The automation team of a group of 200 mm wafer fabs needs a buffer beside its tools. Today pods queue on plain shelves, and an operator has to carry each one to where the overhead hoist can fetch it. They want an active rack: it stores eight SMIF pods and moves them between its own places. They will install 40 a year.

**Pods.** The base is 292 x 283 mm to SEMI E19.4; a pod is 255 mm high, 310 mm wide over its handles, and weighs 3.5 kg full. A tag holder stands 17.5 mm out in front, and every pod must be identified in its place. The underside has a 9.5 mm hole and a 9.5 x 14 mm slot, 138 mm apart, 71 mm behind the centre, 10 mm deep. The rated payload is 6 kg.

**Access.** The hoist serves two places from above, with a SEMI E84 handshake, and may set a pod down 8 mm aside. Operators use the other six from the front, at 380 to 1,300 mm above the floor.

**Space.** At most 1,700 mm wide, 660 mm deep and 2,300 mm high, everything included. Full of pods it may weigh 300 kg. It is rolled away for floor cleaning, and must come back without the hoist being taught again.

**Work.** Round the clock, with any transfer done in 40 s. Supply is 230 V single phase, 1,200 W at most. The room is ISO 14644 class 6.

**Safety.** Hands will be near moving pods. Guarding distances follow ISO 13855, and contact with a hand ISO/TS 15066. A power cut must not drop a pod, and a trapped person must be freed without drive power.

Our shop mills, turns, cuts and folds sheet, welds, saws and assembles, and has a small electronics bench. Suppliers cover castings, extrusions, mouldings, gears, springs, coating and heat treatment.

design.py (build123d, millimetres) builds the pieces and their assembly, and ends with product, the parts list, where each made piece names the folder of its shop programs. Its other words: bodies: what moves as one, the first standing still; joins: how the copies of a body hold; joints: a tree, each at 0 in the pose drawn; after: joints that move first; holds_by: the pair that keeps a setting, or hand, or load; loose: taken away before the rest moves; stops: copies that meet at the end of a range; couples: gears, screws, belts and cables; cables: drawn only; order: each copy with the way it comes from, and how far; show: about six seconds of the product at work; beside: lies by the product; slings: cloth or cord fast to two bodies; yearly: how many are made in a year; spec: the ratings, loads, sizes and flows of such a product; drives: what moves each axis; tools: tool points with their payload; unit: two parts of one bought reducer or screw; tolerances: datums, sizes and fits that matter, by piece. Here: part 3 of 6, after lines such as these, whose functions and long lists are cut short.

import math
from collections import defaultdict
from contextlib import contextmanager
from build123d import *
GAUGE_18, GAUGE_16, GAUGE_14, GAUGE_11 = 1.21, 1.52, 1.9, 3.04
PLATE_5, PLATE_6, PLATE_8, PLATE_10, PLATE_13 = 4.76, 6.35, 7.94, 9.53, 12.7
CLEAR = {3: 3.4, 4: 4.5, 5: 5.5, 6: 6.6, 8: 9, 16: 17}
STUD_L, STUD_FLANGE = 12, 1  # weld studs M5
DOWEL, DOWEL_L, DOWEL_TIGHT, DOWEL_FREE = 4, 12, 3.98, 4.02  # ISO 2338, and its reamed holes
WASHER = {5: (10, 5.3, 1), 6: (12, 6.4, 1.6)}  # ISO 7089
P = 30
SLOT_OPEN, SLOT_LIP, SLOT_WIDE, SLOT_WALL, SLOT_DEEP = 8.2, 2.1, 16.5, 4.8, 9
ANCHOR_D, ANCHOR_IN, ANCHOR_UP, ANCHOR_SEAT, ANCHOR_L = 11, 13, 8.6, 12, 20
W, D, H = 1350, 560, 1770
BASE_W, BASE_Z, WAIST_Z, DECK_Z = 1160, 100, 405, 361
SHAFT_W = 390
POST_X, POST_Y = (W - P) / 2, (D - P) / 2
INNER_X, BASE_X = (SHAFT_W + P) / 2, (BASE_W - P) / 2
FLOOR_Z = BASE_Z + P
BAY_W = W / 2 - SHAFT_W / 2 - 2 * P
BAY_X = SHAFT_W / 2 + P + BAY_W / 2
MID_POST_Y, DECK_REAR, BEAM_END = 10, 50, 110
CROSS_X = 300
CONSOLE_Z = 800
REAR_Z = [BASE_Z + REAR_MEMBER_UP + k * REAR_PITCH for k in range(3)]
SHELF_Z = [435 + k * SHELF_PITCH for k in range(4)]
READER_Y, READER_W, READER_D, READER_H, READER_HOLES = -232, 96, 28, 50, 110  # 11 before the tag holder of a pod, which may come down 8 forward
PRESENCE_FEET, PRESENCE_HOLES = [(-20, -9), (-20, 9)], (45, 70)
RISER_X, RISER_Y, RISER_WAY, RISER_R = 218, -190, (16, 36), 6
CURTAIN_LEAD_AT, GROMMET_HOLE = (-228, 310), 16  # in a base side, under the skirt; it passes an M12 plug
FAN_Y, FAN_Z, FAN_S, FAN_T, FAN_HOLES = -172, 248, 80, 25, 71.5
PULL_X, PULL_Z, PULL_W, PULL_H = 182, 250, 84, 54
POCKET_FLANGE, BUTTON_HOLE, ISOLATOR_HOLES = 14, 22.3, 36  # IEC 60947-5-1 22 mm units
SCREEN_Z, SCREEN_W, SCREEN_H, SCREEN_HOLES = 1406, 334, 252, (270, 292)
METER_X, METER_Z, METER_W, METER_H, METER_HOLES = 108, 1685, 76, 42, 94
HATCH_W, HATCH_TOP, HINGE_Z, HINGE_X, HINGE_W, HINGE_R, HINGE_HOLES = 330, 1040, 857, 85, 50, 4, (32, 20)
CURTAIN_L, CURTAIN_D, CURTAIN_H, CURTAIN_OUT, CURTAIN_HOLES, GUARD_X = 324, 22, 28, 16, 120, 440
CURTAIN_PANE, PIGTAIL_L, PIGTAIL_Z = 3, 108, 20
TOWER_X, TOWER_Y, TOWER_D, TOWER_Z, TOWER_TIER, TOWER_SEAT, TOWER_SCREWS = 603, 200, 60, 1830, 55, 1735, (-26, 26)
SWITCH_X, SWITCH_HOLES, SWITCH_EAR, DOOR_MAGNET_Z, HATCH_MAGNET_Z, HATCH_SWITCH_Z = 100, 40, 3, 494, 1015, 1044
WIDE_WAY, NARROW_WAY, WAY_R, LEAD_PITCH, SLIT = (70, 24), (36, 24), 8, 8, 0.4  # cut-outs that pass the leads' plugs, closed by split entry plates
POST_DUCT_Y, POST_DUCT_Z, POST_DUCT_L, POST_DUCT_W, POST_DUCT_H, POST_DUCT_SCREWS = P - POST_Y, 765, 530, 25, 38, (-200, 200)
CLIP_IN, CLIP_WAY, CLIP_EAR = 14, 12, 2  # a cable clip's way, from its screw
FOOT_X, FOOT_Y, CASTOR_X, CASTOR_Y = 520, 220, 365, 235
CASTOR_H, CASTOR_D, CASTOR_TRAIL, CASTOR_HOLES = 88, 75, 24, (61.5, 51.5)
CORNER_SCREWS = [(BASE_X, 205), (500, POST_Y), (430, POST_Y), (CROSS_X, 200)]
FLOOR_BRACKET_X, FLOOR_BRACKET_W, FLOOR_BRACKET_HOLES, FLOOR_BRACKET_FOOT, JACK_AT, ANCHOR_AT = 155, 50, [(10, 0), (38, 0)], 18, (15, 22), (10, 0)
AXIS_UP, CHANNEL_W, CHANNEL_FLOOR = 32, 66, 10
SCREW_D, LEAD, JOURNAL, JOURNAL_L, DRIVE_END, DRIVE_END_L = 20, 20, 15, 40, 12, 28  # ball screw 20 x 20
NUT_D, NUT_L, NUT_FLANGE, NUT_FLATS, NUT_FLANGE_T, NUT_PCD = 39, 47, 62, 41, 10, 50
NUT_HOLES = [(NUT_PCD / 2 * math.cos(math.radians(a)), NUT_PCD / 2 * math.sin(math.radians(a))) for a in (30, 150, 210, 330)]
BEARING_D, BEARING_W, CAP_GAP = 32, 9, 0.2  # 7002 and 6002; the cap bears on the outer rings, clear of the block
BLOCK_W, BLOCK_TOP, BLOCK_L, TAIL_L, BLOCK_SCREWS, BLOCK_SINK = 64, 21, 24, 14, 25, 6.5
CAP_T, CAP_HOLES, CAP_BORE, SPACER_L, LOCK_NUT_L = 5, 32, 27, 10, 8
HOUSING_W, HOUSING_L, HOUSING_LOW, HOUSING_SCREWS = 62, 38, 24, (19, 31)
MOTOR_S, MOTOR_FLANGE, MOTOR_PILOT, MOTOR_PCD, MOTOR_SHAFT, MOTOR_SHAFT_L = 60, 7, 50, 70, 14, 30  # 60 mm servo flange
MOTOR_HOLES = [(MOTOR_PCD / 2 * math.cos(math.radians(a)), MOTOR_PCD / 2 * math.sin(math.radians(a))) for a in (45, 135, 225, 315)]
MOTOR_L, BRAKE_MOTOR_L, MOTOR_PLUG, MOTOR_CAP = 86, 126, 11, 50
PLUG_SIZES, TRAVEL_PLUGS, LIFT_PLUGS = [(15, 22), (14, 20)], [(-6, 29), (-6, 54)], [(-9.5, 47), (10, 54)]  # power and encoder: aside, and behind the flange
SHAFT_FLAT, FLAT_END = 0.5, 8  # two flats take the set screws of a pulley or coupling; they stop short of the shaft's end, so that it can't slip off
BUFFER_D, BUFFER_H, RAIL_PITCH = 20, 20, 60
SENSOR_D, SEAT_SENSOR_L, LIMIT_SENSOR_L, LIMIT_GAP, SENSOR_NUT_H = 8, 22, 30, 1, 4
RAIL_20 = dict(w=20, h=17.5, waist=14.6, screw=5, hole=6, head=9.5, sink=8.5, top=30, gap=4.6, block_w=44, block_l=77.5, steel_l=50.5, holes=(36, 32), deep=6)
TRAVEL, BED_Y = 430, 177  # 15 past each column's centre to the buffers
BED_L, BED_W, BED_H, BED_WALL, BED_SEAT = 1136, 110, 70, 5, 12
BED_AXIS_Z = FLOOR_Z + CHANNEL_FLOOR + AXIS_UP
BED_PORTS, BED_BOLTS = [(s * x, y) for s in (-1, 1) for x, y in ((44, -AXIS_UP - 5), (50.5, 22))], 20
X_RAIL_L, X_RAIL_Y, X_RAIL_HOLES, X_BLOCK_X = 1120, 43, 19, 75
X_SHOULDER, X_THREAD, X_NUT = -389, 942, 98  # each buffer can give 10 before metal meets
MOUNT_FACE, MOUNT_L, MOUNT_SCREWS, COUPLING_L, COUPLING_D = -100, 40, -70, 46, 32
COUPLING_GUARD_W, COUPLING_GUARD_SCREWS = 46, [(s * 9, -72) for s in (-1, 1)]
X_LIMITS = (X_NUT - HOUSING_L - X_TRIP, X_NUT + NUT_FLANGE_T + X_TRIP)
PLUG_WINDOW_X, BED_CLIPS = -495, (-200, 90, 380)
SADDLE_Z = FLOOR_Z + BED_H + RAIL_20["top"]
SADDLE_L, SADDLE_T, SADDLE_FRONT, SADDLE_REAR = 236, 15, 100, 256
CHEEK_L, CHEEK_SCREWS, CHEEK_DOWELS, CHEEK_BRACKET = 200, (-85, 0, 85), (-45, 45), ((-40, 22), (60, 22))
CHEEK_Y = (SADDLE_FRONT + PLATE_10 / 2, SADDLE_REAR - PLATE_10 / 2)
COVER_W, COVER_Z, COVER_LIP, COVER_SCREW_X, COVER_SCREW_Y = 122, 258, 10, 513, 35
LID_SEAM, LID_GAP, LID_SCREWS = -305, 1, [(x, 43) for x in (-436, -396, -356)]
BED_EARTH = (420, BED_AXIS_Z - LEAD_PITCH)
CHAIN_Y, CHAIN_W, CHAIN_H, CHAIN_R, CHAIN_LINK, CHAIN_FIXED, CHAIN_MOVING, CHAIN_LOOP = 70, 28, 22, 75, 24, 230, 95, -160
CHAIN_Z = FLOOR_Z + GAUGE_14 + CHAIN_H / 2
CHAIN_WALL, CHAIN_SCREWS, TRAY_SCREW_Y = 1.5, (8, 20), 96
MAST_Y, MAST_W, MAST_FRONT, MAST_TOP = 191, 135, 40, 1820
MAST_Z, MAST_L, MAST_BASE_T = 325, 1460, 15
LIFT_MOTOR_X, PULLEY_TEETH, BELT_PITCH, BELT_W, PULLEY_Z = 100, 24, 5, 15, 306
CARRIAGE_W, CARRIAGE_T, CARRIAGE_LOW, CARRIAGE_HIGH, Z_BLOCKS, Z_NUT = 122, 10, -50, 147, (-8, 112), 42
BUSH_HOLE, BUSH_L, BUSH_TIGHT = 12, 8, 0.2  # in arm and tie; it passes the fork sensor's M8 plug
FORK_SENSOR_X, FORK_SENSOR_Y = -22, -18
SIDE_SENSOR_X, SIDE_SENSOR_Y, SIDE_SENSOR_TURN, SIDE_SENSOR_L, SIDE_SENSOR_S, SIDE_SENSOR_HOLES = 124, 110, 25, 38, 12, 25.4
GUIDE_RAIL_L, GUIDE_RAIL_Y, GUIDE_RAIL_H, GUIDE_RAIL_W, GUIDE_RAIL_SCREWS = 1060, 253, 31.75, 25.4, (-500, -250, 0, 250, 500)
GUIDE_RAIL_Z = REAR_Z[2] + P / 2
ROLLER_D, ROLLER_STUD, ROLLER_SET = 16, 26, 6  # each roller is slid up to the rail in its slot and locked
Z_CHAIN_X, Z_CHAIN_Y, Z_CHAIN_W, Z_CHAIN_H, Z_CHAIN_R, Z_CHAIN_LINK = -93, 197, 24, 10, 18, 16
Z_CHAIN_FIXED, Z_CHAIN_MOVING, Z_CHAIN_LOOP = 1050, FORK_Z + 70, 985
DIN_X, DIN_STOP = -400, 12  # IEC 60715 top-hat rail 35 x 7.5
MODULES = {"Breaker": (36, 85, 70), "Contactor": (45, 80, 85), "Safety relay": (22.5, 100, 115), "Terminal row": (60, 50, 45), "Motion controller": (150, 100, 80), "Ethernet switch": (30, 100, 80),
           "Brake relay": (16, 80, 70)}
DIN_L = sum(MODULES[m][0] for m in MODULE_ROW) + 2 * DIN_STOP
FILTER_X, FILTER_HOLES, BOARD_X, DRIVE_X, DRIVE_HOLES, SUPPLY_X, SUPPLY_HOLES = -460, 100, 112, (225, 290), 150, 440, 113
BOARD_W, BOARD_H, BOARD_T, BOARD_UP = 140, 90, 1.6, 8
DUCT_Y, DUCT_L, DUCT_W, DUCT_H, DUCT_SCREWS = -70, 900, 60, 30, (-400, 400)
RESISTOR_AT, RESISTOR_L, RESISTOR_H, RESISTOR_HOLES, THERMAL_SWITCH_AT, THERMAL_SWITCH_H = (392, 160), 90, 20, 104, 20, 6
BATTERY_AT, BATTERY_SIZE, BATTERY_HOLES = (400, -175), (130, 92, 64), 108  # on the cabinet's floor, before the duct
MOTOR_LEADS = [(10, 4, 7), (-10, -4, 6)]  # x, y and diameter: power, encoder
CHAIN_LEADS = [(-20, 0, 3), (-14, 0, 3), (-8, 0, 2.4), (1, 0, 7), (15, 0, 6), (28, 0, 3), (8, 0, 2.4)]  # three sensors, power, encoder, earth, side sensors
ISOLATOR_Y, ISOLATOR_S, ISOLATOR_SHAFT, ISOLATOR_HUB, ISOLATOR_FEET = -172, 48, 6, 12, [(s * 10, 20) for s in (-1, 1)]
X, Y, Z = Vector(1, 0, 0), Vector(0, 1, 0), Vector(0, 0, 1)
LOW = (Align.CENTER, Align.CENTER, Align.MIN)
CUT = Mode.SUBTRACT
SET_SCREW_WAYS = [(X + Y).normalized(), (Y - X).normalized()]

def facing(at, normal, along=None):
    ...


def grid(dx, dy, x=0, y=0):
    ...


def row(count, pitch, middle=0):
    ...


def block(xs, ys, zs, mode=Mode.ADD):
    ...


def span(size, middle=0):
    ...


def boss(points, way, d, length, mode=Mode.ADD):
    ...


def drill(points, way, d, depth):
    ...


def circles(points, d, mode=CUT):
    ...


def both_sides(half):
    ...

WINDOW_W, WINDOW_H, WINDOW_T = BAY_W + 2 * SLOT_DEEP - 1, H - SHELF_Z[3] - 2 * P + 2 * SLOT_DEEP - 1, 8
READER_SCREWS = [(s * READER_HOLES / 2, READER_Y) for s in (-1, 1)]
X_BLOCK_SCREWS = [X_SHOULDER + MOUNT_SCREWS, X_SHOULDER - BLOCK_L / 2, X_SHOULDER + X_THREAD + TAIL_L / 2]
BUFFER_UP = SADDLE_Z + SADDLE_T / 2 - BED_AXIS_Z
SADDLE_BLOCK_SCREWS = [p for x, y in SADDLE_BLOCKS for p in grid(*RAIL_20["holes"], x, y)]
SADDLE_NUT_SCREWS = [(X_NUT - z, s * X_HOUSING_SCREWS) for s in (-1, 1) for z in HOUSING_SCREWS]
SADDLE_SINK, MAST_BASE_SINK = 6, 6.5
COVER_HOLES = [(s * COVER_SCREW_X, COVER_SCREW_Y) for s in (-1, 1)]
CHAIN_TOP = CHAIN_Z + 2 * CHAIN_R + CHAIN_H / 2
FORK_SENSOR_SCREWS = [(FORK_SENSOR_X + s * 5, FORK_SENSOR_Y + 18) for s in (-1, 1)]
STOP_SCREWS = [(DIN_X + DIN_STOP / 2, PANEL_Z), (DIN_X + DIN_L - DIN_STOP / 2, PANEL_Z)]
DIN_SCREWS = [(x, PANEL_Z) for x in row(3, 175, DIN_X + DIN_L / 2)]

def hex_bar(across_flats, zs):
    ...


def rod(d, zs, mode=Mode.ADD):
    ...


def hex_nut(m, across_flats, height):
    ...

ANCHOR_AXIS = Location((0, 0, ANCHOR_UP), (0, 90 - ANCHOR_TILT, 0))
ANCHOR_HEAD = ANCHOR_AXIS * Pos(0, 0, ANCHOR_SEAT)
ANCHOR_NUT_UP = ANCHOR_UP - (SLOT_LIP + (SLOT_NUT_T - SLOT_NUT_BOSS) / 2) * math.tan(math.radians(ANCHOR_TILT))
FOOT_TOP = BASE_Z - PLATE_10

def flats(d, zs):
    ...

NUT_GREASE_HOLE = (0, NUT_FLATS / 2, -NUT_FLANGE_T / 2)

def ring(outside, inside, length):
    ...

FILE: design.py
def make_lock_nut():
    return hex_nut(JOURNAL, 22, LOCK_NUT_L)


def make_circlip():
    with BuildPart() as clip:
        add(ring(19, 14.3, 1))
        block((0, 10), span(2), (0, 1), CUT)
    return clip.part


def servo(length, plugs):
    """The flange's face is z = 0, the shaft points along z, the two connectors along y."""
    with BuildPart() as motor:
        with BuildSketch():
            RectangleRounded(MOTOR_S, MOTOR_S, 3)
            circles(MOTOR_HOLES, CLEAR[5])
        extrude(amount=-MOTOR_FLANGE)
        with BuildSketch(Plane.XY.offset(-MOTOR_FLANGE)):
            Rectangle(MOTOR_S, MOTOR_S)
            circles(grid(MOTOR_S - 6, MOTOR_S - 6), 18)
        extrude(amount=MOTOR_FLANGE + 20 - length)
        rod(MOTOR_CAP, (-length, 20 - length))
        rod(MOTOR_PILOT, (0, 3))
        for (w, h), (aside, behind) in zip(PLUG_SIZES, plugs):
            block(span(w, aside), (MOTOR_S / 2, MOTOR_S / 2 + MOTOR_PLUG), span(h, -behind))
        rod(MOTOR_SHAFT + 0.1, (-50, 3), CUT)
    return motor.part


def servo_shaft():
    with BuildPart() as shaft:
        rod(MOTOR_SHAFT, (-49.9, MOTOR_SHAFT_L))
        flats(MOTOR_SHAFT, (4, MOTOR_SHAFT_L - FLAT_END))
    return shaft.part


def make_travel_motor():
    return servo(MOTOR_L, TRAVEL_PLUGS)


def make_travel_motor_shaft():
    return servo_shaft()


def make_lift_motor():
    return servo(BRAKE_MOTOR_L, LIFT_PLUGS)


def make_lift_motor_shaft():
    return servo_shaft()


COUPLING_SCREWS = [(z, bore, way) for z, bore in ((8, MOTOR_SHAFT), (COUPLING_L - 8, DRIVE_END)) for way in SET_SCREW_WAYS]


def make_coupling():
    with BuildPart() as coupling:
        rod(COUPLING_D, (0, 17))
        rod(COUPLING_D - 6, (17, COUPLING_L - 17))
        rod(COUPLING_D, (COUPLING_L - 17, COUPLING_L))
        rod(DRIVE_END, (0, COUPLING_L), CUT)
        rod(MOTOR_SHAFT, (0, COUPLING_L / 2), CUT)
        for z, _, way in COUPLING_SCREWS:
            drill([(0, 0, z)], way, 5, COUPLING_D)
    return coupling.part


PULLEY_R, PULLEY_HUB, PULLEY_L = PULLEY_TEETH * BELT_PITCH / (2 * math.pi), 8, 28
BELT_Z = PULLEY_Z - (PULLEY_HUB + PULLEY_L) / 2
BELT_LAND, BELT_BACK = 0.572, 1.168  # HTD 5M


def pulley(bore, flanges):
    with BuildPart() as wheel:
        rod(27, (0, PULLEY_HUB))
        for z in (PULLEY_HUB, PULLEY_L - 1.5)[:flanges]:
            rod(42, (z, z + 1.5))
        with BuildSketch(Plane.XY.offset(PULLEY_HUB)):
            Circle(PULLEY_R - BELT_LAND)
            with PolarLocations(PULLEY_R - BELT_LAND - 0.1, PULLEY_TEETH):
                SlotOverall(4.2, 3.3, mode=CUT)
        extrude(amount=PULLEY_L - PULLEY_HUB)
        rod(bore, (0, PULLEY_L), CUT)
        for way in SET_SCREW_WAYS:
            drill([(0, 0, PULLEY_HUB / 2)], way, 5, 20)
    return wheel.part


def make_screw_pulley():
    return pulley(DRIVE_END, 2)


def make_motor_pulley():
    """Open below, so that the belt slides on."""
    return pulley(MOTOR_SHAFT, 1)


def make_lift_belt():
    inside = PULLEY_R - BELT_LAND
    runs = [(x, s * (inside - 0.3)) for s in (-1, 1) for x in row(LIFT_MOTOR_X // BELT_PITCH - 1, BELT_PITCH, LIFT_MOTOR_X / 2)]
    turns = [math.radians(90 + k * 360 / PULLEY_TEETH) for k in range(PULLEY_TEETH // 2 + 1)]
    wraps = [(x + s * (inside - 0.3) * math.cos(a), (inside - 0.3) * math.sin(a)) for x, s in ((0, 1), (LIFT_MOTOR_X, -1)) for a in turns]
    with BuildPart() as belt:
        with BuildSketch():
            with Locations((LIFT_MOTOR_X / 2, 0)):
                SlotCenterToCenter(LIFT_MOTOR_X, 2 * (PULLEY_R + BELT_BACK))
                SlotCenterToCenter(LIFT_MOTOR_X, 2 * inside, mode=CUT)
            circles(runs + wraps, 2.8, Mode.ADD)
        extrude(amount=BELT_W / 2, both=True)
    return belt.part


BUFFER_STUD = 8


def make_buffer():
    with BuildPart() as buffer:
        rod(BUFFER_D, (0, BUFFER_H))
        fillet(buffer.edges().sort_by(Axis.Z)[-1], 2)
        rod(6, (-BUFFER_STUD, 0))
    return buffer.part


def make_roller():
    with BuildPart() as roller:
        rod(ROLLER_D, (-19, -8))
        add(hex_bar(10, (-8, 0)))
        rod(6, (0, ROLLER_STUD))
    return roller.part


def cable_chain(w, h, r, link, first, second):
    """Two runs along x from a loop about the y axis, first below and second above. Each end link is open toward the loop's inside and has two holes in its back."""
    wall = CHAIN_WALL
    with BuildPart() as chain:
        for width, height, mode in ((w, h, Mode.ADD), (w - 2 * wall, h - 2 * wall, CUT)):
            with BuildSketch(Plane.XZ):
                Circle(r + height / 2)
                Circle(r - height / 2, mode=CUT)
                Rectangle(2 * r + h, 3 * r + h, align=(Align.MIN, Align.CENTER), mode=CUT)
                for z, length in ((-r, first), (r, second)):
                    with Locations((0, z)):
                        Rectangle(length, height, align=(Align.MIN, Align.CENTER))
            extrude(amount=width / 2, both=True, mode=mode)
        gaps = [Location((x, 0, z)) for z, length in ((-r, first), (r, second)) for x in range(link // 2, int(length) - 34, link)]
        count = round(math.pi * r / link)
        gaps += [Rot(0, (k + 0.5) * 180 / count, 0) * Pos(0, 0, -r) for k in range(count)]
        with Locations(*gaps):
            Box(link / 2, w - 4 * wall, h + 2, mode=CUT)
        for s, length in ((-1, first), (1, second)):
            block((length - 26, length), span(w - 2 * wall), (s * r, s * (r - h)), CUT)
            drill([(length - x, 0, s * r) for x in CHAIN_SCREWS], s * Z, CLEAR[3], h)
    return chain.part


def make_travel_chain():
    return cable_chain(CHAIN_W, CHAIN_H, CHAIN_R, CHAIN_LINK, CHAIN_FIXED - CHAIN_LOOP, CHAIN_MOVING - CHAIN_LOOP)


def make_lift_chain():
    return cable_chain(Z_CHAIN_W, Z_CHAIN_H, Z_CHAIN_R, Z_CHAIN_LINK, Z_CHAIN_FIXED - Z_CHAIN_LOOP, Z_CHAIN_MOVING - Z_CHAIN_LOOP)


# ---------------------------------------------------------------- bought: sensors and controls


def barrel_sensor(length):
    with BuildPart() as sensor:
        rod(SENSOR_D, (-length, 0))
    return sensor.part


def make_limit_sensor():
    return barrel_sensor(LIMIT_SENSOR_L)


def make_seat_sensor():
    return barrel_sensor(SEAT_SENSOR_L)


def make_sensor_nut():
    return hex_nut(SENSOR_D, 13, SENSOR_NUT_H)


def make_breather():
    with BuildPart() as elbow:
        rod(5, (-4.5, 0))
        add(hex_bar(8, (0, 3)))
        rod(8, (3, 9))
        boss([(-5, 0, 9)], X, 12, 36)
        rod(2.5, (-4.5, 10), CUT)
        drill([(31, 0, 9)], -X, 6, 33)
    return elbow.part


def make_presence_sensor():
    """On the bracket's inner face, looking along -x."""
    with BuildPart() as sensor:
        block((-14, 0), span(20), (PRESENCE_HOLES[0] - 5, PRESENCE_HOLES[1] + 5))
        drill([(0, 0, z) for z in PRESENCE_HOLES], -X, 3, 8)
        drill([(-14, 0, z) for z in (53, 62)], X, 6, 0.5)
    return sensor.part


def make_fork_sensor():
    with BuildPart() as sensor:
        block(span(17), (-13, 9), (-PLATE_8, 0))
        block(span(17), (-13, 23), (-PLATE_8 - 11, -PLATE_8))
        drill([(x - FORK_SENSOR_X, y - FORK_SENSOR_Y, -PLATE_8) for x, y in FORK_SENSOR_SCREWS], -Z, 3, 10)
        drill([(0, -3, 0)], -Z, 7, 0.5)
    return sensor.part


def make_side_sensor():
    """It looks along x, for a pod in the place that the fork is to enter."""
    with BuildPart() as sensor:
        block(span(SIDE_SENSOR_L), span(SIDE_SENSOR_S), (0, SIDE_SENSOR_S))
        drill([(x, 0, 0) for x in span(SIDE_SENSOR_HOLES)], Z, CLEAR[3], SIDE_SENSOR_S)
        drill([(SIDE_SENSOR_L / 2, 0, SIDE_SENSOR_S / 2)], -X, 7, 0.5)
    return sensor.part

def make_tag_reader():
    with BuildPart() as reader:
        with BuildSketch(Plane.YZ):
            Polygon((-READER_D / 2, 0), (READER_D / 2, 0), (READER_D / 2, READER_H - 10), (0, READER_H), (-READER_D / 2, READER_H), align=None)
        extrude(amount=READER_W / 2, both=True)
        block(span(READER_HOLES + 12), span(16), (0, 2))
        drill([(x, 0, 0) for x, _ in READER_SCREWS], Z, CLEAR[4], 2)
    return reader.part


def make_handshake_unit():
    with BuildPart() as unit:
        block(span(110), span(26), (0, 12))
        fillet(unit.edges().filter_by(Axis.Z), 2)
        drill([(x, 0, 0) for x in span(SWITCH_HOLES)], Z, CLEAR[5], 12)
        drill([(x, 0, SWITCH_EAR) for x in span(SWITCH_HOLES)], Z, 11, 12)
    return unit.part


def switch_case():
    with BuildPart() as case:
        with BuildSketch():
            RectangleRounded(SWITCH_HOLES + 14, 24, 3)
            circles([(x, 0) for x in span(SWITCH_HOLES)], CLEAR[5])
        extrude(amount=SWITCH_EAR)
        block(span(SWITCH_HOLES - 16), span(24), (0, 13))
    return case.part


make_door_switch = make_switch_magnet = switch_case


def make_curtain():
    """z = 0 is its back, and it looks along -z."""
    with BuildPart() as curtain:
        block(span(CURTAIN_L), span(CURTAIN_D), (CURTAIN_PANE - CURTAIN_H, 0))
        drill([(s * CURTAIN_HOLES / 2, 0, 0) for s in (-1, 1)], -Z, 4, 8)
    return curtain.part


def make_curtain_window():
    """The beams stand over the bay's whole width."""
    with BuildPart() as window:
        block(span(BAY_W), span(CURTAIN_D), (-CURTAIN_H, CURTAIN_PANE - CURTAIN_H))
    return window.part


def make_curtain_cap():
    with BuildPart() as cap:
        block((CURTAIN_L / 2, CURTAIN_L / 2 + 18), span(CURTAIN_D), (CURTAIN_PANE - CURTAIN_H, 0))
    return cap.part


def curtain_end():
    block((CURTAIN_L / 2 + 18, BAY_W / 2), span(CURTAIN_D), (CURTAIN_PANE - CURTAIN_H, 0))


def make_curtain_end():
    with BuildPart() as end:
        curtain_end()
    return end.part


def make_curtain_pigtail():
    with BuildPart() as end:
        curtain_end()
        for start, d, length in ((0, 3.5, 74), (72, 9, 6), (78, 14, 20), (PIGTAIL_L - 10, 11, 10)):
            boss([(BAY_W / 2 + start, 0, -PIGTAIL_Z)], X, d, length)
    return end.part


def make_tower_base():
    with BuildPart() as base:
        rod(22, (-14, 0))
        rod(32, (0, 42))
        rod(TOWER_D - 4, (42, TOWER_Z - TOWER_SEAT))
        rod(12, (-14, TOWER_Z - TOWER_SEAT - 5), CUT)
    return base.part


def tower_tier():
    with BuildPart() as tier:
        rod(TOWER_D, (0, TOWER_TIER))
        chamfer(tier.edges().filter_by(GeomType.CIRCLE), 1.5)
        rod(TOWER_D - 6, (3, TOWER_TIER - 3), CUT)
        rod(12, (0, 3), CUT)
    return tier.part


make_blue_tier = make_green_tier = make_amber_tier = make_red_tier = tower_tier


def make_tower_cap():
    with BuildPart() as cap:
        rod(TOWER_D, (0, 30))
        fillet(cap.edges().sort_by(Axis.Z)[-1], 5)
        rod(TOWER_D - 8, (0, 25), CUT)
    return cap.part


def make_tower_nut():
    return hex_nut(22, 30, 6)


def push_button(d, height):
    with BuildPart() as button:
        rod(d, (0, height))
        fillet(button.edges().sort_by(Axis.Z)[-1], 1.5)
        rod(22, (-13, height + 1))
    return button.part


def make_yellow_button():
    return push_button(30, 11)


def make_reset_button():
    return push_button(30, 11)


def make_release_button():
    return push_button(30, 11)


def make_blue_button():
    return push_button(26, 2)


def make_stop_button():
    with BuildPart() as button:
        rod(40, (16, 30))
        fillet(button.edges().sort_by(Axis.Z)[-1], 9)
        rod(29, (0, 16))
        rod(22, (-13, 0))
    return button.part


def make_stop_plate():
    with BuildPart() as plate:
        with BuildSketch():
            SlotOverall(84, 50, rotation=90)
            Circle(BUTTON_HOLE / 2, mode=CUT)
        extrude(amount=1)
    return plate.part


def make_contact_block():
    """Fixing ring and contacts, behind the panel."""
    with BuildPart() as contacts:
        rod(29, (-14, 0))
        block(span(29), span(36), (-40, -14))
        rod(22, (-13, 0), CUT)
    return contacts.part


def make_screen():
    with BuildPart() as screen:
        block(span(SCREEN_W), span(SCREEN_H), (-45, 4))
        fillet(screen.edges().filter_by(Axis.Z), 3)
        block(span(304), span(228, 3), (3, 4), CUT)
        with Locations(*[(x, y - math.copysign(8, y), -10) for x, y in grid(*SCREEN_HOLES)]):
            Box(16, 32, 10, align=LOW)
        drill([(x, y, 0) for x, y in grid(*SCREEN_HOLES)], -Z, 4, 10)
        drill([(x, -SCREEN_H / 2 + 4.5, 4) for x in (-12, 0, 12)], -Z, 4, 0.5)
    return screen.part


def make_meter():
    with BuildPart() as meter:
        block(span(METER_W), span(METER_H), (-40, 4))
        fillet(meter.edges().filter_by(Axis.Z), 2)
        block(span(METER_W - 12), span(METER_H - 14), (3, 4), CUT)
        block(span(METER_HOLES + 10), span(14), (-8, 0))
        drill([(s * METER_HOLES / 2, 0, 0) for s in (-1, 1)], -Z, 3, 8)
    return meter.part


def hinge_leaf(side, thick):
    """The pin is the x axis; the leaf lies toward y = side, behind z = 0."""
    holes = [(s * HINGE_HOLES[0] / 2, side * HINGE_HOLES[1] / 2, 0) for s in (-1, 1)]
    block(span(HINGE_W), (side * (HINGE_R + 0.5), side * 15), (-thick, 0))
    drill(holes, -Z, CLEAR[3], thick)
    drill(holes, -Z, 6.2, 2)


def make_hinge_base():
    with BuildPart() as base:
        hinge_leaf(-1, HINGE_R + GAUGE_14)
        for s in (-1, 1):
            boss([(s * 12, 0, 0)], s * X, 2 * HINGE_R, 13)
            block((s * 12, s * 25), (-HINGE_R - 1, 0), (-HINGE_R, 0))
        boss([(-12, 0, 0)], X, 4, 24)
    return base.part


def make_hinge_leaf():
    with BuildPart() as leaf:
        hinge_leaf(1, HINGE_R)
        boss([(-11.9, 0, 0)], X, 2 * HINGE_R, 23.8)
        block(span(23.8), (0, HINGE_R + 1), (-HINGE_R, 0))
        drill([(-12, 0, 0)], X, 4, 24)
    return leaf.part


def make_pull():
    with BuildPart() as pull:
        with BuildSketch():
            RectangleRounded(PULL_W + 10, PULL_H + 10, 3)
        extrude(amount=2)
        with BuildSketch():
            RectangleRounded(PULL_W, PULL_H, 2)
        extrude(amount=-18)
        block(span(PULL_W - 3), span(PULL_H - 3), (-16.5, 0), CUT)
        block(span(PULL_W - 3), (1.5 - PULL_H / 2, PULL_H / 2 - 14), (0, 2), CUT)
        with BuildSketch(Plane.YZ):  # barbs that snap behind the cover
            for s in (-1, 1):
                Polygon((s * PULL_H / 2, -GAUGE_16), (s * (PULL_H / 2 + 0.7), -GAUGE_16), (s * PULL_H / 2, -7), align=None)
        extrude(amount=10, both=True)
    return pull.part


def make_isolator_handle():
    with BuildPart() as handle:
        block(span(64), span(64), (0, 14))
        fillet(handle.edges().filter_by(Axis.Z), 4)
        drill([(x, y, 0) for x, y in grid(ISOLATOR_HOLES, ISOLATOR_HOLES)], Z, CLEAR[4], 14)
        drill([(x, y, 8) for x, y in grid(ISOLATOR_HOLES, ISOLATOR_HOLES)], Z, 8.5, 6)
        rod(ISOLATOR_HUB + 0.1, (0, 14), CUT)
    return handle.part


def make_isolator_knob():
    """Drawn switched off; its hub takes the switch's square shaft."""
    with BuildPart() as knob:
        block(span(54), span(14), (14.05, 32))
        rod(ISOLATOR_HUB, (-13, 15))
        block(span(ISOLATOR_SHAFT + 0.06), span(ISOLATOR_SHAFT + 0.06), (-13, 0), CUT)
    return knob.part


def make_isolator_coupling():
    """Behind the handle; it lets the cover go only when switched off."""
    with BuildPart() as coupling:
        block(span(ISOLATOR_S), span(ISOLATOR_S), (-12, 0))
        rod(ISOLATOR_HUB + 0.1, (-12, 0), CUT)
        drill([(x, y, 0) for x, y in grid(ISOLATOR_HOLES, ISOLATOR_HOLES)], -Z, 4, 12)
    return coupling.part


def make_isolator():
    """z = 0 is its back."""
    with BuildPart() as switch:
        block(span(ISOLATOR_S), span(54), (0, ISOLATOR_S))
        rod(10.1, (ISOLATOR_S - 10, ISOLATOR_S), CUT)
        rod(16.1, (ISOLATOR_S - 10, ISOLATOR_S - 5), CUT)
        drill([(x, y, 0) for x, y in grid(ISOLATOR_HOLES, ISOLATOR_HOLES)], Z, 4, 11)
    return switch.part


def make_isolator_shaft():
    with BuildPart() as shaft:
        rod(16, (ISOLATOR_S - 9.97, ISOLATOR_S - 5.03))
        rod(10, (ISOLATOR_S - 6, ISOLATOR_S + 1))
        block(span(ISOLATOR_SHAFT), span(ISOLATOR_SHAFT), (ISOLATOR_S, ISOLATOR_S + 15))
    return shaft.part


def make_fan():
    with BuildPart() as fan:
        with BuildSketch():
            RectangleRounded(FAN_S, FAN_S, 4)
            Circle(38.2, mode=CUT)
            circles(grid(FAN_HOLES, FAN_HOLES), 4)
        extrude(amount=FAN_T)
        rod(35, (0, FAN_T - 1))
        block(span(FAN_S - 2), span(4), (0, 3))
        block(span(4), span(FAN_S - 2), (0, 3))
        with Locations(*[Rot(0, 0, k * 360 / 7) * Location((26, 0, 14), (35, 0, 0)) for k in range(7)]):
            Box(19, 22, 1.2)
    return fan.part


# ---------------------------------------------------------------- bought: the cabinet's units, with z = 0 on the mounting wall


def make_din_rail():
    with BuildPart() as rail:
        with BuildSketch(Plane.YZ):
            Polygon(*both_sides([(13.5, 0), (13.5, 6.5), (17.5, 6.5), (17.5, 7.5), (12.5, 7.5), (12.5, 1)]), align=None)
        extrude(amount=DIN_L)
        drill([(x - DIN_X, 0, 0) for x, _ in DIN_SCREWS + STOP_SCREWS], Z, CLEAR[4], 1)
    return rail.part


def make_rail_stop():
    with BuildPart() as stop:
        block(span(DIN_STOP), span(24), (1, 12))
        drill([(0, 0, 1)], Z, CLEAR[4], 11)
    return stop.part


def module(name):
    """A unit on the top-hat rail, with a row of terminals over and under its raised front."""
    w, h, depth = MODULES[name]
    with BuildPart() as unit:
        block(span(w), span(h), (3, 0.7 * depth))
        block(span(w - 1), span(0.55 * h), (0.7 * depth, depth))
        block(span(w), span(27.2), (3, 7.5), CUT)
        block(span(w), span(35.2), (6.4, 7.5), CUT)
        drill([(x, s * 0.39 * h, 0.7 * depth) for x in row(int(w // 11), 10) for s in (-1, 1)], -Z, 5, 4)
    return unit.part


def make_breaker():
    return module("Breaker")


def make_contactor():
    return module("Contactor")


def make_safety_relay():
    return module("Safety relay")


def make_terminal_row():
    return module("Terminal row")


def make_motion_controller():
    return module("Motion controller")


def make_ethernet_switch():
    return module("Ethernet switch")


def make_brake_relay():
    return module("Brake relay")


def eared_case(w, h, depth, holes):
    block(span(w), span(h), (0, depth))
    block(span(w), span(holes + 12), (0, 2))
    drill([(0, s * holes / 2, 0) for s in (-1, 1)], Z, CLEAR[4], 2)


def make_line_filter():
    with BuildPart() as unit:
        eared_case(50, 84, 40, FILTER_HOLES)
    return unit.part


def make_servo_drive():
    with BuildPart() as drive:
        eared_case(45, 134, 130, DRIVE_HOLES)
        for z in row(6, 12, 50):  # cooling fins
            block((14, 23), span(134), span(7, z), CUT)
        for y, h in ((-40, 36), (5, 26), (42, 20)):  # sockets for power, encoder and bus
            block(span(14, -6), span(h, y), (122, 130), CUT)
    return drive.part


def make_power_supply():
    with BuildPart() as supply:
        eared_case(159, 97, 30, SUPPLY_HOLES)
        block((-79.5, -62.5), span(80), (16, 30), CUT)
    return supply.part


def make_braking_resistor():
    with BuildPart() as resistor:
        eared_case(40, RESISTOR_L, RESISTOR_H, RESISTOR_HOLES)
        boss([(0, -THERMAL_SWITCH_AT, RESISTOR_H)], Z, 16, THERMAL_SWITCH_H)
    return resistor.part


def make_release_battery():
    """Stands on the cabinet's floor."""
    with BuildPart() as battery:
        eared_case(*BATTERY_SIZE, BATTERY_HOLES)
    return battery.part


def make_standoff():
    with BuildPart() as standoff:
        add(hex_bar(5.5, (0, BOARD_UP)))
        rod(3, (-5, 0))
        rod(3, (2, BOARD_UP), CUT)
    return standoff.part


def make_wire_duct():
    with BuildPart() as duct:
        block(span(DUCT_L), span(DUCT_W), (0, DUCT_H))
        block(span(DUCT_L), span(DUCT_W - 3), (1.5, DUCT_H), CUT)
        with Locations(*[(x, 0, DUCT_H) for x in row(29, 30)]):
            Box(10, DUCT_W, 2 * DUCT_H - 16, mode=CUT)
        with BuildSketch(), Locations(*[(x, 0) for x in DUCT_SCREWS]):
            SlotOverall(12, 5)
        extrude(amount=1.5, mode=CUT)
    return duct.part


def make_post_duct():
    with BuildPart() as duct:
        block(span(POST_DUCT_L), span(POST_DUCT_W), (0, POST_DUCT_H))
        block(span(POST_DUCT_L), span(POST_DUCT_W - 3), (1.5, POST_DUCT_H), CUT)
        for s in (-1, 1):  # grooves for the lid's beads
            block(span(POST_DUCT_L), span(1.2, s * POST_DUCT_W / 2), (POST_DUCT_H - 4, POST_DUCT_H - 2.5), CUT)
        drill([(x, 0, 0) for x in POST_DUCT_SCREWS], Z, CLEAR[5], 1.5)
    return duct.part


def make_duct_lid():
    with BuildPart() as lid:
        block(span(POST_DUCT_L), span(POST_DUCT_W + 2.4), (POST_DUCT_H - 4, POST_DUCT_H + 1.2))
        block(span(POST_DUCT_L), span(POST_DUCT_W), (POST_DUCT_H - 2.5, POST_DUCT_H), CUT)
        block(span(POST_DUCT_L), span(POST_DUCT_W - 1.2), (POST_DUCT_H - 4, POST_DUCT_H), CUT)
    return lid.part


def make_gland():
    with BuildPart() as gland:
        add(hex_bar(25, (0, 7)))
        rod(24, (7, 26))
        fillet(gland.edges().sort_by(Axis.Z)[-1], 5)
        rod(20, (-9, 0))
        rod(10, (-9, 26), CUT)
    return gland.part


def make_gland_nut():
    return hex_nut(20, 26, 6)


LEADS = [(x, y, 5) for y in span(LEAD_PITCH) for x in row(4, LEAD_PITCH)]


def cable_entry(w, h, r, t, leads):
    """Snaps into a cut-out of this size in sheet that lies from z = 0 down.
    Each way is slit to the rim: the plugs go through the open cut-out, then their leads are pressed in from the side."""
    with BuildPart() as entry:
        for lip, (low, high) in ((2, (0, 1.5)), (0, (-t, 0)), (1.2, (-t - 1.2, -t))):
            with BuildSketch(Plane.XY.offset(low)):
                RectangleRounded(w + 2 * lip, h + 2 * lip, r + lip)
                for x, y, d in leads:
                    circles([(x, y)], d + 0.2)
                    with Locations((x, y + math.copysign(h / 2, y))):
                        Rectangle(SLIT, h, mode=CUT)
            extrude(amount=high - low)
    return entry.part


def make_cable_entry():
    return cable_entry(*NARROW_WAY, WAY_R, GAUGE_14, LEADS)


def make_motor_cable_entry():
    return cable_entry(*NARROW_WAY, WAY_R, GAUGE_14, MOTOR_LEADS)


def make_chain_cable_entry():
    return cable_entry(*WIDE_WAY, WAY_R, GAUGE_14, CHAIN_LEADS)


def make_riser_bush():
    return cable_entry(*RISER_WAY[::-1], RISER_R, PLATE_8, LEADS)


def make_lead_bush():
    with BuildPart() as bush:
        rod(BUSH_HOLE + 3, (0, 1.5))
        rod(BUSH_HOLE + BUSH_TIGHT, (-BUSH_L, 0))
        rod(2.6, (-BUSH_L, 1.5), CUT)
        block((0, BUSH_HOLE), span(SLIT), (-BUSH_L, 1.5), CUT)
    return bush.part


def make_round_grommet():
    with BuildPart() as edging:
        for lip, zs in ((2, (0, 1.5)), (0, (-GAUGE_16, 0)), (1.2, (-GAUGE_16 - 1.2, -GAUGE_16))):
            rod(GROMMET_HOLE + 2 * lip, zs)
        rod(3.2, (-4, 2), CUT)
        block((0, GROMMET_HOLE), span(SLIT), (-4, 2), CUT)
    return edging.part


def make_cable_clip():
    """The cables run along y."""
    way = span(CLIP_WAY, CLIP_IN)
    with BuildPart() as clip:
        block((-5, way[0]), span(10), (0, CLIP_EAR))
        block((way[0] - 1.5, way[1] + 1.5), span(10), (0, 5.3))
        block(way, span(10), (0, 3.8), CUT)
        rod(CLEAR[4], (0, CLIP_EAR), CUT)
    return clip.part


def make_toothed_washer():
    return ring(10, 5.3, 0.6)


def make_earth_terminal():
    with BuildPart() as lug:
        add(ring(10, 5.3, 1))
        block((4, 10), span(4), (0, 1))
        block((10, 18), span(5), (0, 5))
    return lug.part


# ---------------------------------------------------------------- places, in the order of assembly

places, bodies, joins, order = defaultdict(list), defaultdict(list), [], []
open_steps, open_body, lugs = [order], ["frame"], {}
SIDES = (-1, 1)
BUTTON, LOCKED, CAP, LOCKED_CAP, SET = "Button screw", "Thread-lock screw", "Cap screw", "Thread-lock cap screw", "Thread-lock set screw"
PATCHED = "Nylon-patch screw"  # DIN 267-28, for threads in ABS, which an adhesive would crack


def numbers(v):
    return [round(c, 4) + 0.0 for c in Vector(v)]


def way_of(at, local=Z):
    return (at * Pos(local)).position - at.position


def copy(name, at, body=None):
    places[name].append(at)
    bodies[body or open_body[-1]].append(f"{name}-{len(places[name])}")
    return f"{name}-{len(places[name])}"


def step(names, *moves, **more):
    """The moves lead from the place outward."""
    if len(moves) == 1:
        more |= {"from": numbers(moves[0].normalized()), "travel": round(moves[0].length, 1)}
    elif moves:
        more["path"] = [numbers(move) for move in moves]
    open_steps[-1].append({"put": names, **more})
    return names[0] if len(names) == 1 else names


def put(name, at, *moves, **more):
    return step([copy(name, one) for one in (at if isinstance(at, list) else [at])], *moves, **more)


@contextmanager
def group(name, *moves):
    """Built aside, then put in as one."""
    open_steps.append([])
    yield
    steps = open_steps.pop()
    open_steps[-1].append({"group": name, "steps": steps})
    step([f"@{name}"], *moves)


@contextmanager
def body(name):
    open_body.append(name)
    yield
    open_body.pop()


def seats(points, way, along=None, frame=Location()):
    return [frame * facing(p, way, along) for p in points]


def raised(points, z):
    return [(x, y, z) for x, y in points]


def screws(kind, m, length, heads, *aside, sunk=2):
    by_way = defaultdict(list)
    for at in heads:
        by_way[tuple(numbers(way_of(at)))].append(at)
    for way, ats in by_way.items():
        put(f"{kind} M{m}x{length}", ats, Vector(way) * (length + sunk), *aside)


def clinch(m, sheet, backs):
    """Pressed in after coating, from the side away from the screws' heads."""
    joins.extend([put(f"Clinch nut M{m}", at, way_of(at) * 4), sheet, "press"] for at in backs)


def studs(sheet, feet, name="Weld stud"):
    """Capacitor-discharge welded before coating, and masked."""
    joins.extend([put(name, at, way_of(at) * 10), sheet, "weld"] for at in feet)


def on_studs(name, at):
    """A switch or its magnet, on two studs."""
    put(name, at * Pos(0, 0, STUD_FLANGE), way_of(at) * 15)
    put("Stud nut", [foot * Pos(0, 0, STUD_FLANGE + SWITCH_EAR) for foot in switch_holes(at)], way_of(at) * 10)


def switch_holes(at):
    return [at * Pos(x, 0) for x in span(SWITCH_HOLES)]


def earth(name, at, on_stud=True):
    """The lead leaves along the place's x."""
    seat = at * Pos(0, 0, STUD_FLANGE * on_stud)
    lugs[name] = seat * Pos(18, 0, 3.6)
    put("Toothed washer", seat, way_of(at) * 14)
    put("Earth terminal", seat * Pos(0, 0, 0.6), way_of(at) * 14)
    if on_stud:
        put("Stud nut", seat * Pos(0, 0, 1.6), way_of(at) * 12)


def earth_screw(name, at, kind=BUTTON, length=8):
    earth(name, at, False)
    screws(kind, 5, length, [at * Pos(0, 0, 1.6)])


def line(name, sheet, at, travel=6):
    joins.append([put(name, at, way_of(at) * travel), sheet, "snap"])


def clips(ats, length):
    """The cables pass on each place's +x side."""
    put("Cable clip", ats, way_of(ats[0]) * 6)
    screws(BUTTON if open_body[-1] == "frame" else LOCKED, 4, length, [at * Pos(0, 0, CLIP_EAR) for at in ats])


def barrel_sensors(name, faces, nut_at):
    """Screwed in to their gap, and locked by a nut this far behind the face."""
    back = -way_of(faces[0])
    put(name, faces, back * (nut_at + 2))
    put("Sensor nut", [face * Pos(0, 0, -nut_at - SENSOR_NUT_H) for face in faces], back * (LIMIT_SENSOR_L - nut_at - 2))


def slot_nut(seat, *slide, name=None):
    """Drops through the slot's opening and locks by a quarter turn; the seat's x lies along the slot."""
    turn = {"at": numbers(seat.position), "axis": numbers(way_of(seat)), "angle": 90}
    upright = abs(way_of(seat, X).Z) > 0.5
    put(name or ("Sprung slot nut" if upright else "Slot nut"), seat * Pos(0, 0, -SLOT_LIP), *slide, way_of(seat) * 10, turn=turn)


def washered(kind, m, length, faces):
    put(f"Washer M{m}", faces, way_of(faces[0]) * 6)
    screws(kind, m, length, [face * Pos(0, 0, WASHER[m][2]) for face in faces])


@contextmanager
def slot_screws(slots, grip, sunk=12):
    """The nuts go in before the piece that they hold, the screws after it."""
    for seat in slots:
        slot_nut(seat)
    yield
    length = next(length for length in (8, 10, 12, 16) if length - grip > 5.5)
    screws(BUTTON, 5, length, [seat * Pos(0, 0, grip) for seat in slots], sunk=sunk)


def front(x, y, z):
    return facing((x, y, z), -Y, X)


def turned(side, at):
    """The place on the right, or the same turned half round on the left."""
    return Location((side * at[0], at[1], at[2]), (0, 0, 90 - 90 * side))


# Frame

loose_ends, posts = [], []


def member(name, start, along, length, faces, move, ends=2, cells=1):
    """faces: the sides from which its anchors go in."""
    start = Vector(start)
    put(name, facing(start, along, faces[0]), *([move * 40] if move else []))
    for end, inward in ((start, along), (start + along * length, -along))[:ends]:
        loose_ends.extend(facing(end + face * (cells - 1) * P / 2, face, inward) for face in faces)


def connect():
    for end in loose_ends:
        face = way_of(end)
        slot_nut(end * Location((0, 0, ANCHOR_NUT_UP), (0, 90, 0)), face * 20, name="Anchor nut")
        put("Anchor", end, face * 20)
        put("Anchor screw", end * ANCHOR_HEAD, way_of(end * ANCHOR_AXIS) * 4 * ANCHOR_L)
    loose_ends.clear()


def rear_member(z, face=Z):
    member("Rear member", (P - W / 2, POST_Y, z), X, W - 2 * P, [face], Y)


def build_base():
    z = BASE_Z + P / 2
    member("Base front member", (-BASE_W / 2, -POST_Y, z), X, BASE_W, [Z], None, 0)
    for s in SIDES:
        for x in (BASE_X, CROSS_X):
            member("Side member", (s * x, P - D / 2, z), Y, D - 2 * P, [-s * X], Y)
    rear_member(z, -Z)
    for s in SIDES:
        copy_name = put("Rear post", Location((s * POST_X, POST_Y, BASE_Z)), s * X * 40)
        posts.append((copy_name, "Post cap", Location((s * POST_X, POST_Y, H))))
    connect()
    for s in SIDES:
        for k in SIDES:
            slots = [facing((s * x, k * y, BASE_Z), -Z, X if y == POST_Y else Y) for x, y in CORNER_SCREWS]
            with slot_screws(slots, PLATE_10):
                put("Corner plate", Location((s * FOOT_X, k * FOOT_Y, BASE_Z - PLATE_10 / 2), (90 - 90 * k, 90 - 90 * s, 0)), -Z * 20)
            castor = Location((s * CASTOR_X, k * CASTOR_Y, FOOT_TOP), (0, 0, 180))
            step([copy("Castor fork", castor), copy("Castor wheel", castor * facing((-CASTOR_TRAIL, 0, CASTOR_D / 2 - CASTOR_H), Y))], -Z * 20)
            for edge in SIDES:
                screws(BUTTON, 8, 10, seats([(x, y, -2.5) for x, y in grid(*CASTOR_HOLES) if y * edge > 0], -Z, frame=castor), -edge * Y * 60)
            with group(f"foot {len(places['Foot']) + 1}", -Z * 30):
                put("Foot", Location((s * FOOT_X, k * FOOT_Y, 0)))
                put("Foot nut", Location((s * FOOT_X, k * FOOT_Y, FOOT_TOP - 10.8)), Z * 40)
        bracket = Location((s * FLOOR_BRACKET_X, -POST_Y, BASE_Z))
        with slot_screws(seats(raised(FLOOR_BRACKET_HOLES, 0), -Z, X, bracket), PLATE_5), group(f"floor bracket {len(places['Jack bolt']) + 1}", -Z * 20):
            put("Floor bracket", bracket)
            put("Jack bolt", bracket * Pos(*JACK_AT, 30 - BASE_Z), Z * 26)
            put("Foot nut", bracket * Pos(*JACK_AT, FLOOR_BRACKET_FOOT - 10.8 - BASE_Z), -Z * 20)


def build_frame():
    for s in SIDES:
        member("Base post", (s * BASE_X, -POST_Y, FLOOR_Z), Z, WAIST_Z - FLOOR_Z, [-s * X], Z, 1)
        member("Base post", (s * (POST_X - P), POST_Y, FLOOR_Z), Z, WAIST_Z - FLOOR_Z, [-s * X], Z)
        member("Mid post", (s * BASE_X, MID_POST_Y, FLOOR_Z), Z, DECK_Z - P - FLOOR_Z, [-Y], Z)
        member("Deck side member", (s * BASE_X, P - D / 2, DECK_Z - P / 2), Y, 0, [Z], Z, 1)
    member("Deck member", (P - BASE_W / 2, DECK_REAR - P / 2, DECK_Z - P / 2), X, BASE_W - 2 * P, [-Y], Z)
    rear_member(REAR_Z[0])
    connect()
    with group("waist", Z * 40):
        member("Waist member", (P - W / 2, -POST_Y, WAIST_Z + P), X, W - 2 * P, [Z, -Z], None, cells=2)
        for s in SIDES:
            copy_name = put("Front post", Location((s * POST_X, -POST_Y, WAIST_Z)), s * X * 40)
            posts.append((copy_name, "Post cap", Location((s * POST_X, -POST_Y, H))))
        connect()
    for s in SIDES:
        loose_ends.append(facing((s * BASE_X, -POST_Y, WAIST_Z), -s * X, -Z))
        member("Deep side member", (s * POST_X, P - D / 2, SHELF_Z[0] + P), Y, D - 2 * P, [Z, -Z], s * X, cells=2)
        member("Low shelf beam", (s * INNER_X, P - D / 2, SHELF_Z[0] + P / 2), Y, 0, [X, -X], Y, 1)
    connect()
    for s in SIDES:
        copy_name = put("Inner post", facing((s * INNER_X, P - D / 2, WAIST_Z + 2 * P), Z, Y), Z * 40)
        posts.append((copy_name, "Wide post cap", facing((s * INNER_X, P - D / 2, H), Z, Y)))
        loose_ends.extend(facing((s * INNER_X, -POST_Y, WAIST_Z + 2 * P), face, Z) for face in (X, -X))
    member("Shaft member", (-SHAFT_W / 2, -POST_Y, CONSOLE_Z), X, SHAFT_W, [Z], -Y)
    for z in REAR_Z[1:]:
        rear_member(z, -Z)
    for shelf in SHELF_Z[1:]:
        for s in SIDES:
            member("Side member", (s * POST_X, P - D / 2, shelf + P / 2), Y, D - 2 * P, [Z], s * X)
            member("Bay member", (s * BAY_X - BAY_W / 2, -POST_Y, shelf + P / 2), X, BAY_W, [-Z if shelf == SHELF_Z[3] else Z], -Y)
            member("Shelf beam", (s * INNER_X, 2 * P - D / 2, shelf + P / 2), Y, 0, [Z, -Z], Y, 1)
        connect()
    with slot_screws(seats([(x, POST_Y, GUIDE_RAIL_Z) for x in GUIDE_RAIL_SCREWS], Z, X), PLATE_5):
        put("Guide rail", Location((0, GUIDE_RAIL_Y, GUIDE_RAIL_Z)), Z * 20)
    top = H - P / 2
    for s in SIDES:
        put("Window", front(s * BAY_X, WINDOW_T / 2 - POST_Y, (SHELF_Z[3] + H) / 2), Z * 240)
        member("Bay member", (s * BAY_X - BAY_W / 2, -POST_Y, top), X, BAY_W, [Z], Z)
        member("Side member", (s * POST_X, P - D / 2, top), Y, D - 2 * P, [Z], Z)
    member("Shaft member", (-SHAFT_W / 2, -POST_Y, top), X, SHAFT_W, [Z], Z)
    rear_member(top)
    connect()
    for post, cap, at in posts:
        joins.append([put(cap, at, Z * 10), post, "press"])


# Screw drives


def screw_drive(axis, frame, thread, nut, carried_by, nut_turn=0):
    """The ball screw of an axis with its nut, bearings and blocks. The nut's nipple faces right."""
    up, rotor, ball_nut_at = way_of(frame), f"{axis.lower()} screw", nut * Rot(0, 0, nut_turn)
    step([copy(f"{axis} ball screw", frame, rotor), copy(f"{axis} ball nut", ball_nut_at, carried_by)])
    with body(carried_by):
        flat = way_of(ball_nut_at, Y)
        put("Grease nipple", facing((ball_nut_at * Pos(*NUT_GREASE_HOLE)).position, flat, X), flat * 8)
        put(f"{axis} nut housing", nut, way_of(nut) * 600)
        screws(CAP, 5, 20, seats(raised(NUT_HOLES, -NUT_FLANGE_T), -Z, frame=nut))
    put("Bearing cap", frame, -up * 80)
    for z in (-BEARING_W, -2 * BEARING_W):
        step([copy("Fixed bearing inner", frame * Pos(0, 0, z), rotor), copy("Fixed bearing outer", frame * Pos(0, 0, z))], -up * 80)
    put("Bearing block", frame, -up * 80)
    screws(LOCKED_CAP, 4, 12, seats(raised(grid(CAP_HOLES, CAP_HOLES), CAP_T), Z, frame=frame))
    with body(rotor):
        put("Bearing spacer", frame * Pos(0, 0, -2 * BEARING_W - SPACER_L), -up * 60)
        put("Lock nut", frame * Pos(0, 0, -2 * BEARING_W - SPACER_L - LOCK_NUT_L), -up * 50)
    tail = frame * Pos(0, 0, thread)
    step([copy("Tail bearing inner", tail, rotor), copy("Tail bearing outer", tail)], up * 20)
    step([copy("Circlip", tail * Pos(0, 0, BEARING_W + 0.05), rotor)], up * 10)
    put("Tail block", tail, up * 20)


def block_screws(frame, zs, top=BLOCK_TOP, length=55):
    screws(CAP, 6, length, seats([(s * BLOCK_SCREWS, top - BLOCK_SINK, z) for z in zs for s in SIDES], Y, frame=frame))


def rails(name, size, count, ats):
    put(name, ats, way_of(ats[0]) * 20)
    heads = [(x, 0, size["h"] - size["sink"]) for x in row(count, RAIL_PITCH)]
    screws(CAP, size["screw"], 4 * size["screw"], [seat for at in ats for seat in seats(heads, Z, frame=at)])


X_SENSOR_FACE, Z_SENSOR_FACE = HOUSING_W / 2 + LIMIT_GAP, CARRIAGE_W / 2 + LIMIT_GAP

def build_travel_axis():
    bed, frame = facing((0, BED_Y, BED_AXIS_Z), X, Y), facing((X_SHOULDER, BED_Y, BED_AXIS_Z), X, Y)
    with slot_screws(seats([(s * CROSS_X, BED_Y + k * BED_BOLTS, FLOOR_Z) for s in SIDES for k in SIDES], Z, Y), CHANNEL_FLOOR):
        put("Bed", bed, Z * 20)
    rail_z = FLOOR_Z + BED_H
    rails("Travel rail", RAIL_20, X_RAIL_HOLES, [Location((0, BED_Y + s * X_RAIL_Y, rail_z)) for s in SIDES])
    with group("travel screw", Z * 70):
        screw_drive("Travel", frame, X_THREAD, facing((X_NUT, BED_Y, BED_AXIS_Z), -X, -Y), "mast")
    with group("travel motor", -X * 135):
        motor, coupling = frame * Pos(0, 0, MOUNT_FACE), frame * Pos(0, 0, MOUNT_FACE + 8)
        grubs = [coupling * facing(Z * z + way * (bore / 2 - SHAFT_FLAT + 8), way) for z, bore, way in COUPLING_SCREWS]
        step([copy("Travel motor", motor * Rot(0, 0, 90)), copy("Travel motor shaft", motor, "travel screw")])
        with body("travel screw"):
            put("Coupling", coupling, X * 30)
            screws(SET, 5, 8, grubs[:2])
        put("Motor mount", frame, X * 60)
        screws(CAP, 5, 16, seats(raised(MOTOR_HOLES, -MOTOR_FLANGE), -Z, frame=motor))
    block_screws(bed, X_BLOCK_SCREWS[1:])
    block_screws(bed, X_BLOCK_SCREWS[:1], MOTOR_S / 2, 65)
    with body("travel screw"):
        screws(SET, 5, 8, grubs[2:])
    guard = facing((X_SHOULDER, BED_Y, BED_AXIS_Z + MOTOR_S / 2), Z, -Y)
    put("Coupling guard", guard, Z * 10)
    screws(LOCKED, 4, 8, seats(raised(COUPLING_GUARD_SCREWS, GAUGE_18), Z, frame=guard))
    barrel_sensors("Limit sensor", [facing((x, BED_Y - X_SENSOR_FACE, BED_AXIS_Z), Y) for x in X_LIMITS], BED_W / 2 - X_SENSOR_FACE)
    clips(seats([(x, BED_Y - BED_W / 2, BED_AXIS_Z - CLIP_IN) for x in BED_CLIPS], -Y, Z), 6)
    earth_screw("bed", front(BED_EARTH[0], BED_Y - BED_W / 2, BED_EARTH[1]))
    with body("mast"):
        for s in SIDES:
            put("Travel rail block", [Location((s * X_BLOCK_X, BED_Y + k * X_RAIL_Y, rail_z)) for k in SIDES], s * X * 530)
        saddle = Location((0, BED_Y, SADDLE_Z))
        with group("saddle", Z * 20):
            put("Saddle", saddle)
            cheek = put("Cheek", [Location((0, y, SADDLE_Z + SADDLE_T)) for y in CHEEK_Y], Z * 20)[0]
            screws(CAP, 5, 25, seats([(x, y, SADDLE_Z) for x in CHEEK_SCREWS for y in CHEEK_Y], -Z))
            for x in CHEEK_DOWELS:
                joins.append([put("Dowel", Location((x, CHEEK_Y[0], MAST_Z - MAST_BASE_T - DOWEL_L / 2)), Z * 10), cheek, "press"])
        screws(CAP, 5, 14, seats(raised(SADDLE_BLOCK_SCREWS, SADDLE_T - SADDLE_SINK), Z, frame=saddle))
        # The housing's screws come last: they are tightened once the saddle has run its stroke, with the nut at the fixed bearings
        screws(CAP, 5, 16, seats(raised(SADDLE_NUT_SCREWS, SADDLE_T - SADDLE_SINK), Z, frame=saddle))
    for s in SIDES:
        end = facing((s * BED_L / 2, BED_Y, BED_AXIS_Z), s * X, s * Y)
        put("Bed end", end, s * X * 25)
        screws(BUTTON, 4, 12, seats(raised(BED_PORTS, PLATE_5), Z, frame=end))
        put("Buffer", end * facing((0, BUFFER_UP, 0), -Z), -s * X * 12)
    cover = Location((0, BED_Y, COVER_Z))
    with group("travel cover", Z * 70):
        sheet = put("Travel cover", cover)
        joins.append([put("Cover splice", cover * Pos(0, 0, -GAUGE_11), -Z * 20), sheet, "weld"])
    put("Coupling lid", cover, Z * 70)
    screws(BUTTON, 3, 6, seats(raised(LID_SCREWS, GAUGE_16), Z, frame=cover))
    screws(BUTTON, 4, 8, seats(raised(COVER_HOLES, GAUGE_16), Z, frame=cover))
    with slot_screws(seats([(s * CROSS_X, TRAY_SCREW_Y, FLOOR_Z) for s in SIDES], Z, Y), GAUGE_14), group("chain tray", Z * 20):
        clinch(3, put("Chain tray", Location((0, CHAIN_Y, FLOOR_Z))), seats([(CHAIN_FIXED - x, CHAIN_Y, FLOOR_Z) for x in CHAIN_SCREWS], -Z))
    put("Travel chain", facing((CHAIN_LOOP, CHAIN_Y, CHAIN_Z + CHAIN_R), Z, X), Z * 20)
    screws(BUTTON, 3, 6, seats([(CHAIN_FIXED - x, CHAIN_Y, FLOOR_Z + GAUGE_14 + CHAIN_WALL) for x in CHAIN_SCREWS], Z))
    with body("mast"):
        with group("chain bracket", Z * 40):
            clinch(3, put("Chain bracket", Location((0, SADDLE_FRONT, CHAIN_TOP))), seats([(CHAIN_MOVING - x, CHAIN_Y, CHAIN_TOP + GAUGE_14) for x in CHAIN_SCREWS], Z))
        screws(LOCKED, 5, 10, seats([(x, SADDLE_FRONT - GAUGE_14, SADDLE_Z + SADDLE_T + z) for x, z in CHEEK_BRACKET], -Y))
        screws(LOCKED, 3, 6, seats([(CHAIN_MOVING - x, CHAIN_Y, CHAIN_TOP - CHAIN_WALL) for x in CHAIN_SCREWS], -Z))


def on_mast(z):
    return Location((0, MAST_Y, z), (0, 0, 180))


def pulley_on(name, x, bore):
    at = facing((x, MAST_Y, PULLEY_Z), -Z, X)
    put(name, at, -Z * 35)
    screws(SET, 5, 6, [at * facing(Z * PULLEY_HUB / 2 + way * (bore / 2 - SHAFT_FLAT + 6), way) for way in SET_SCREW_WAYS])
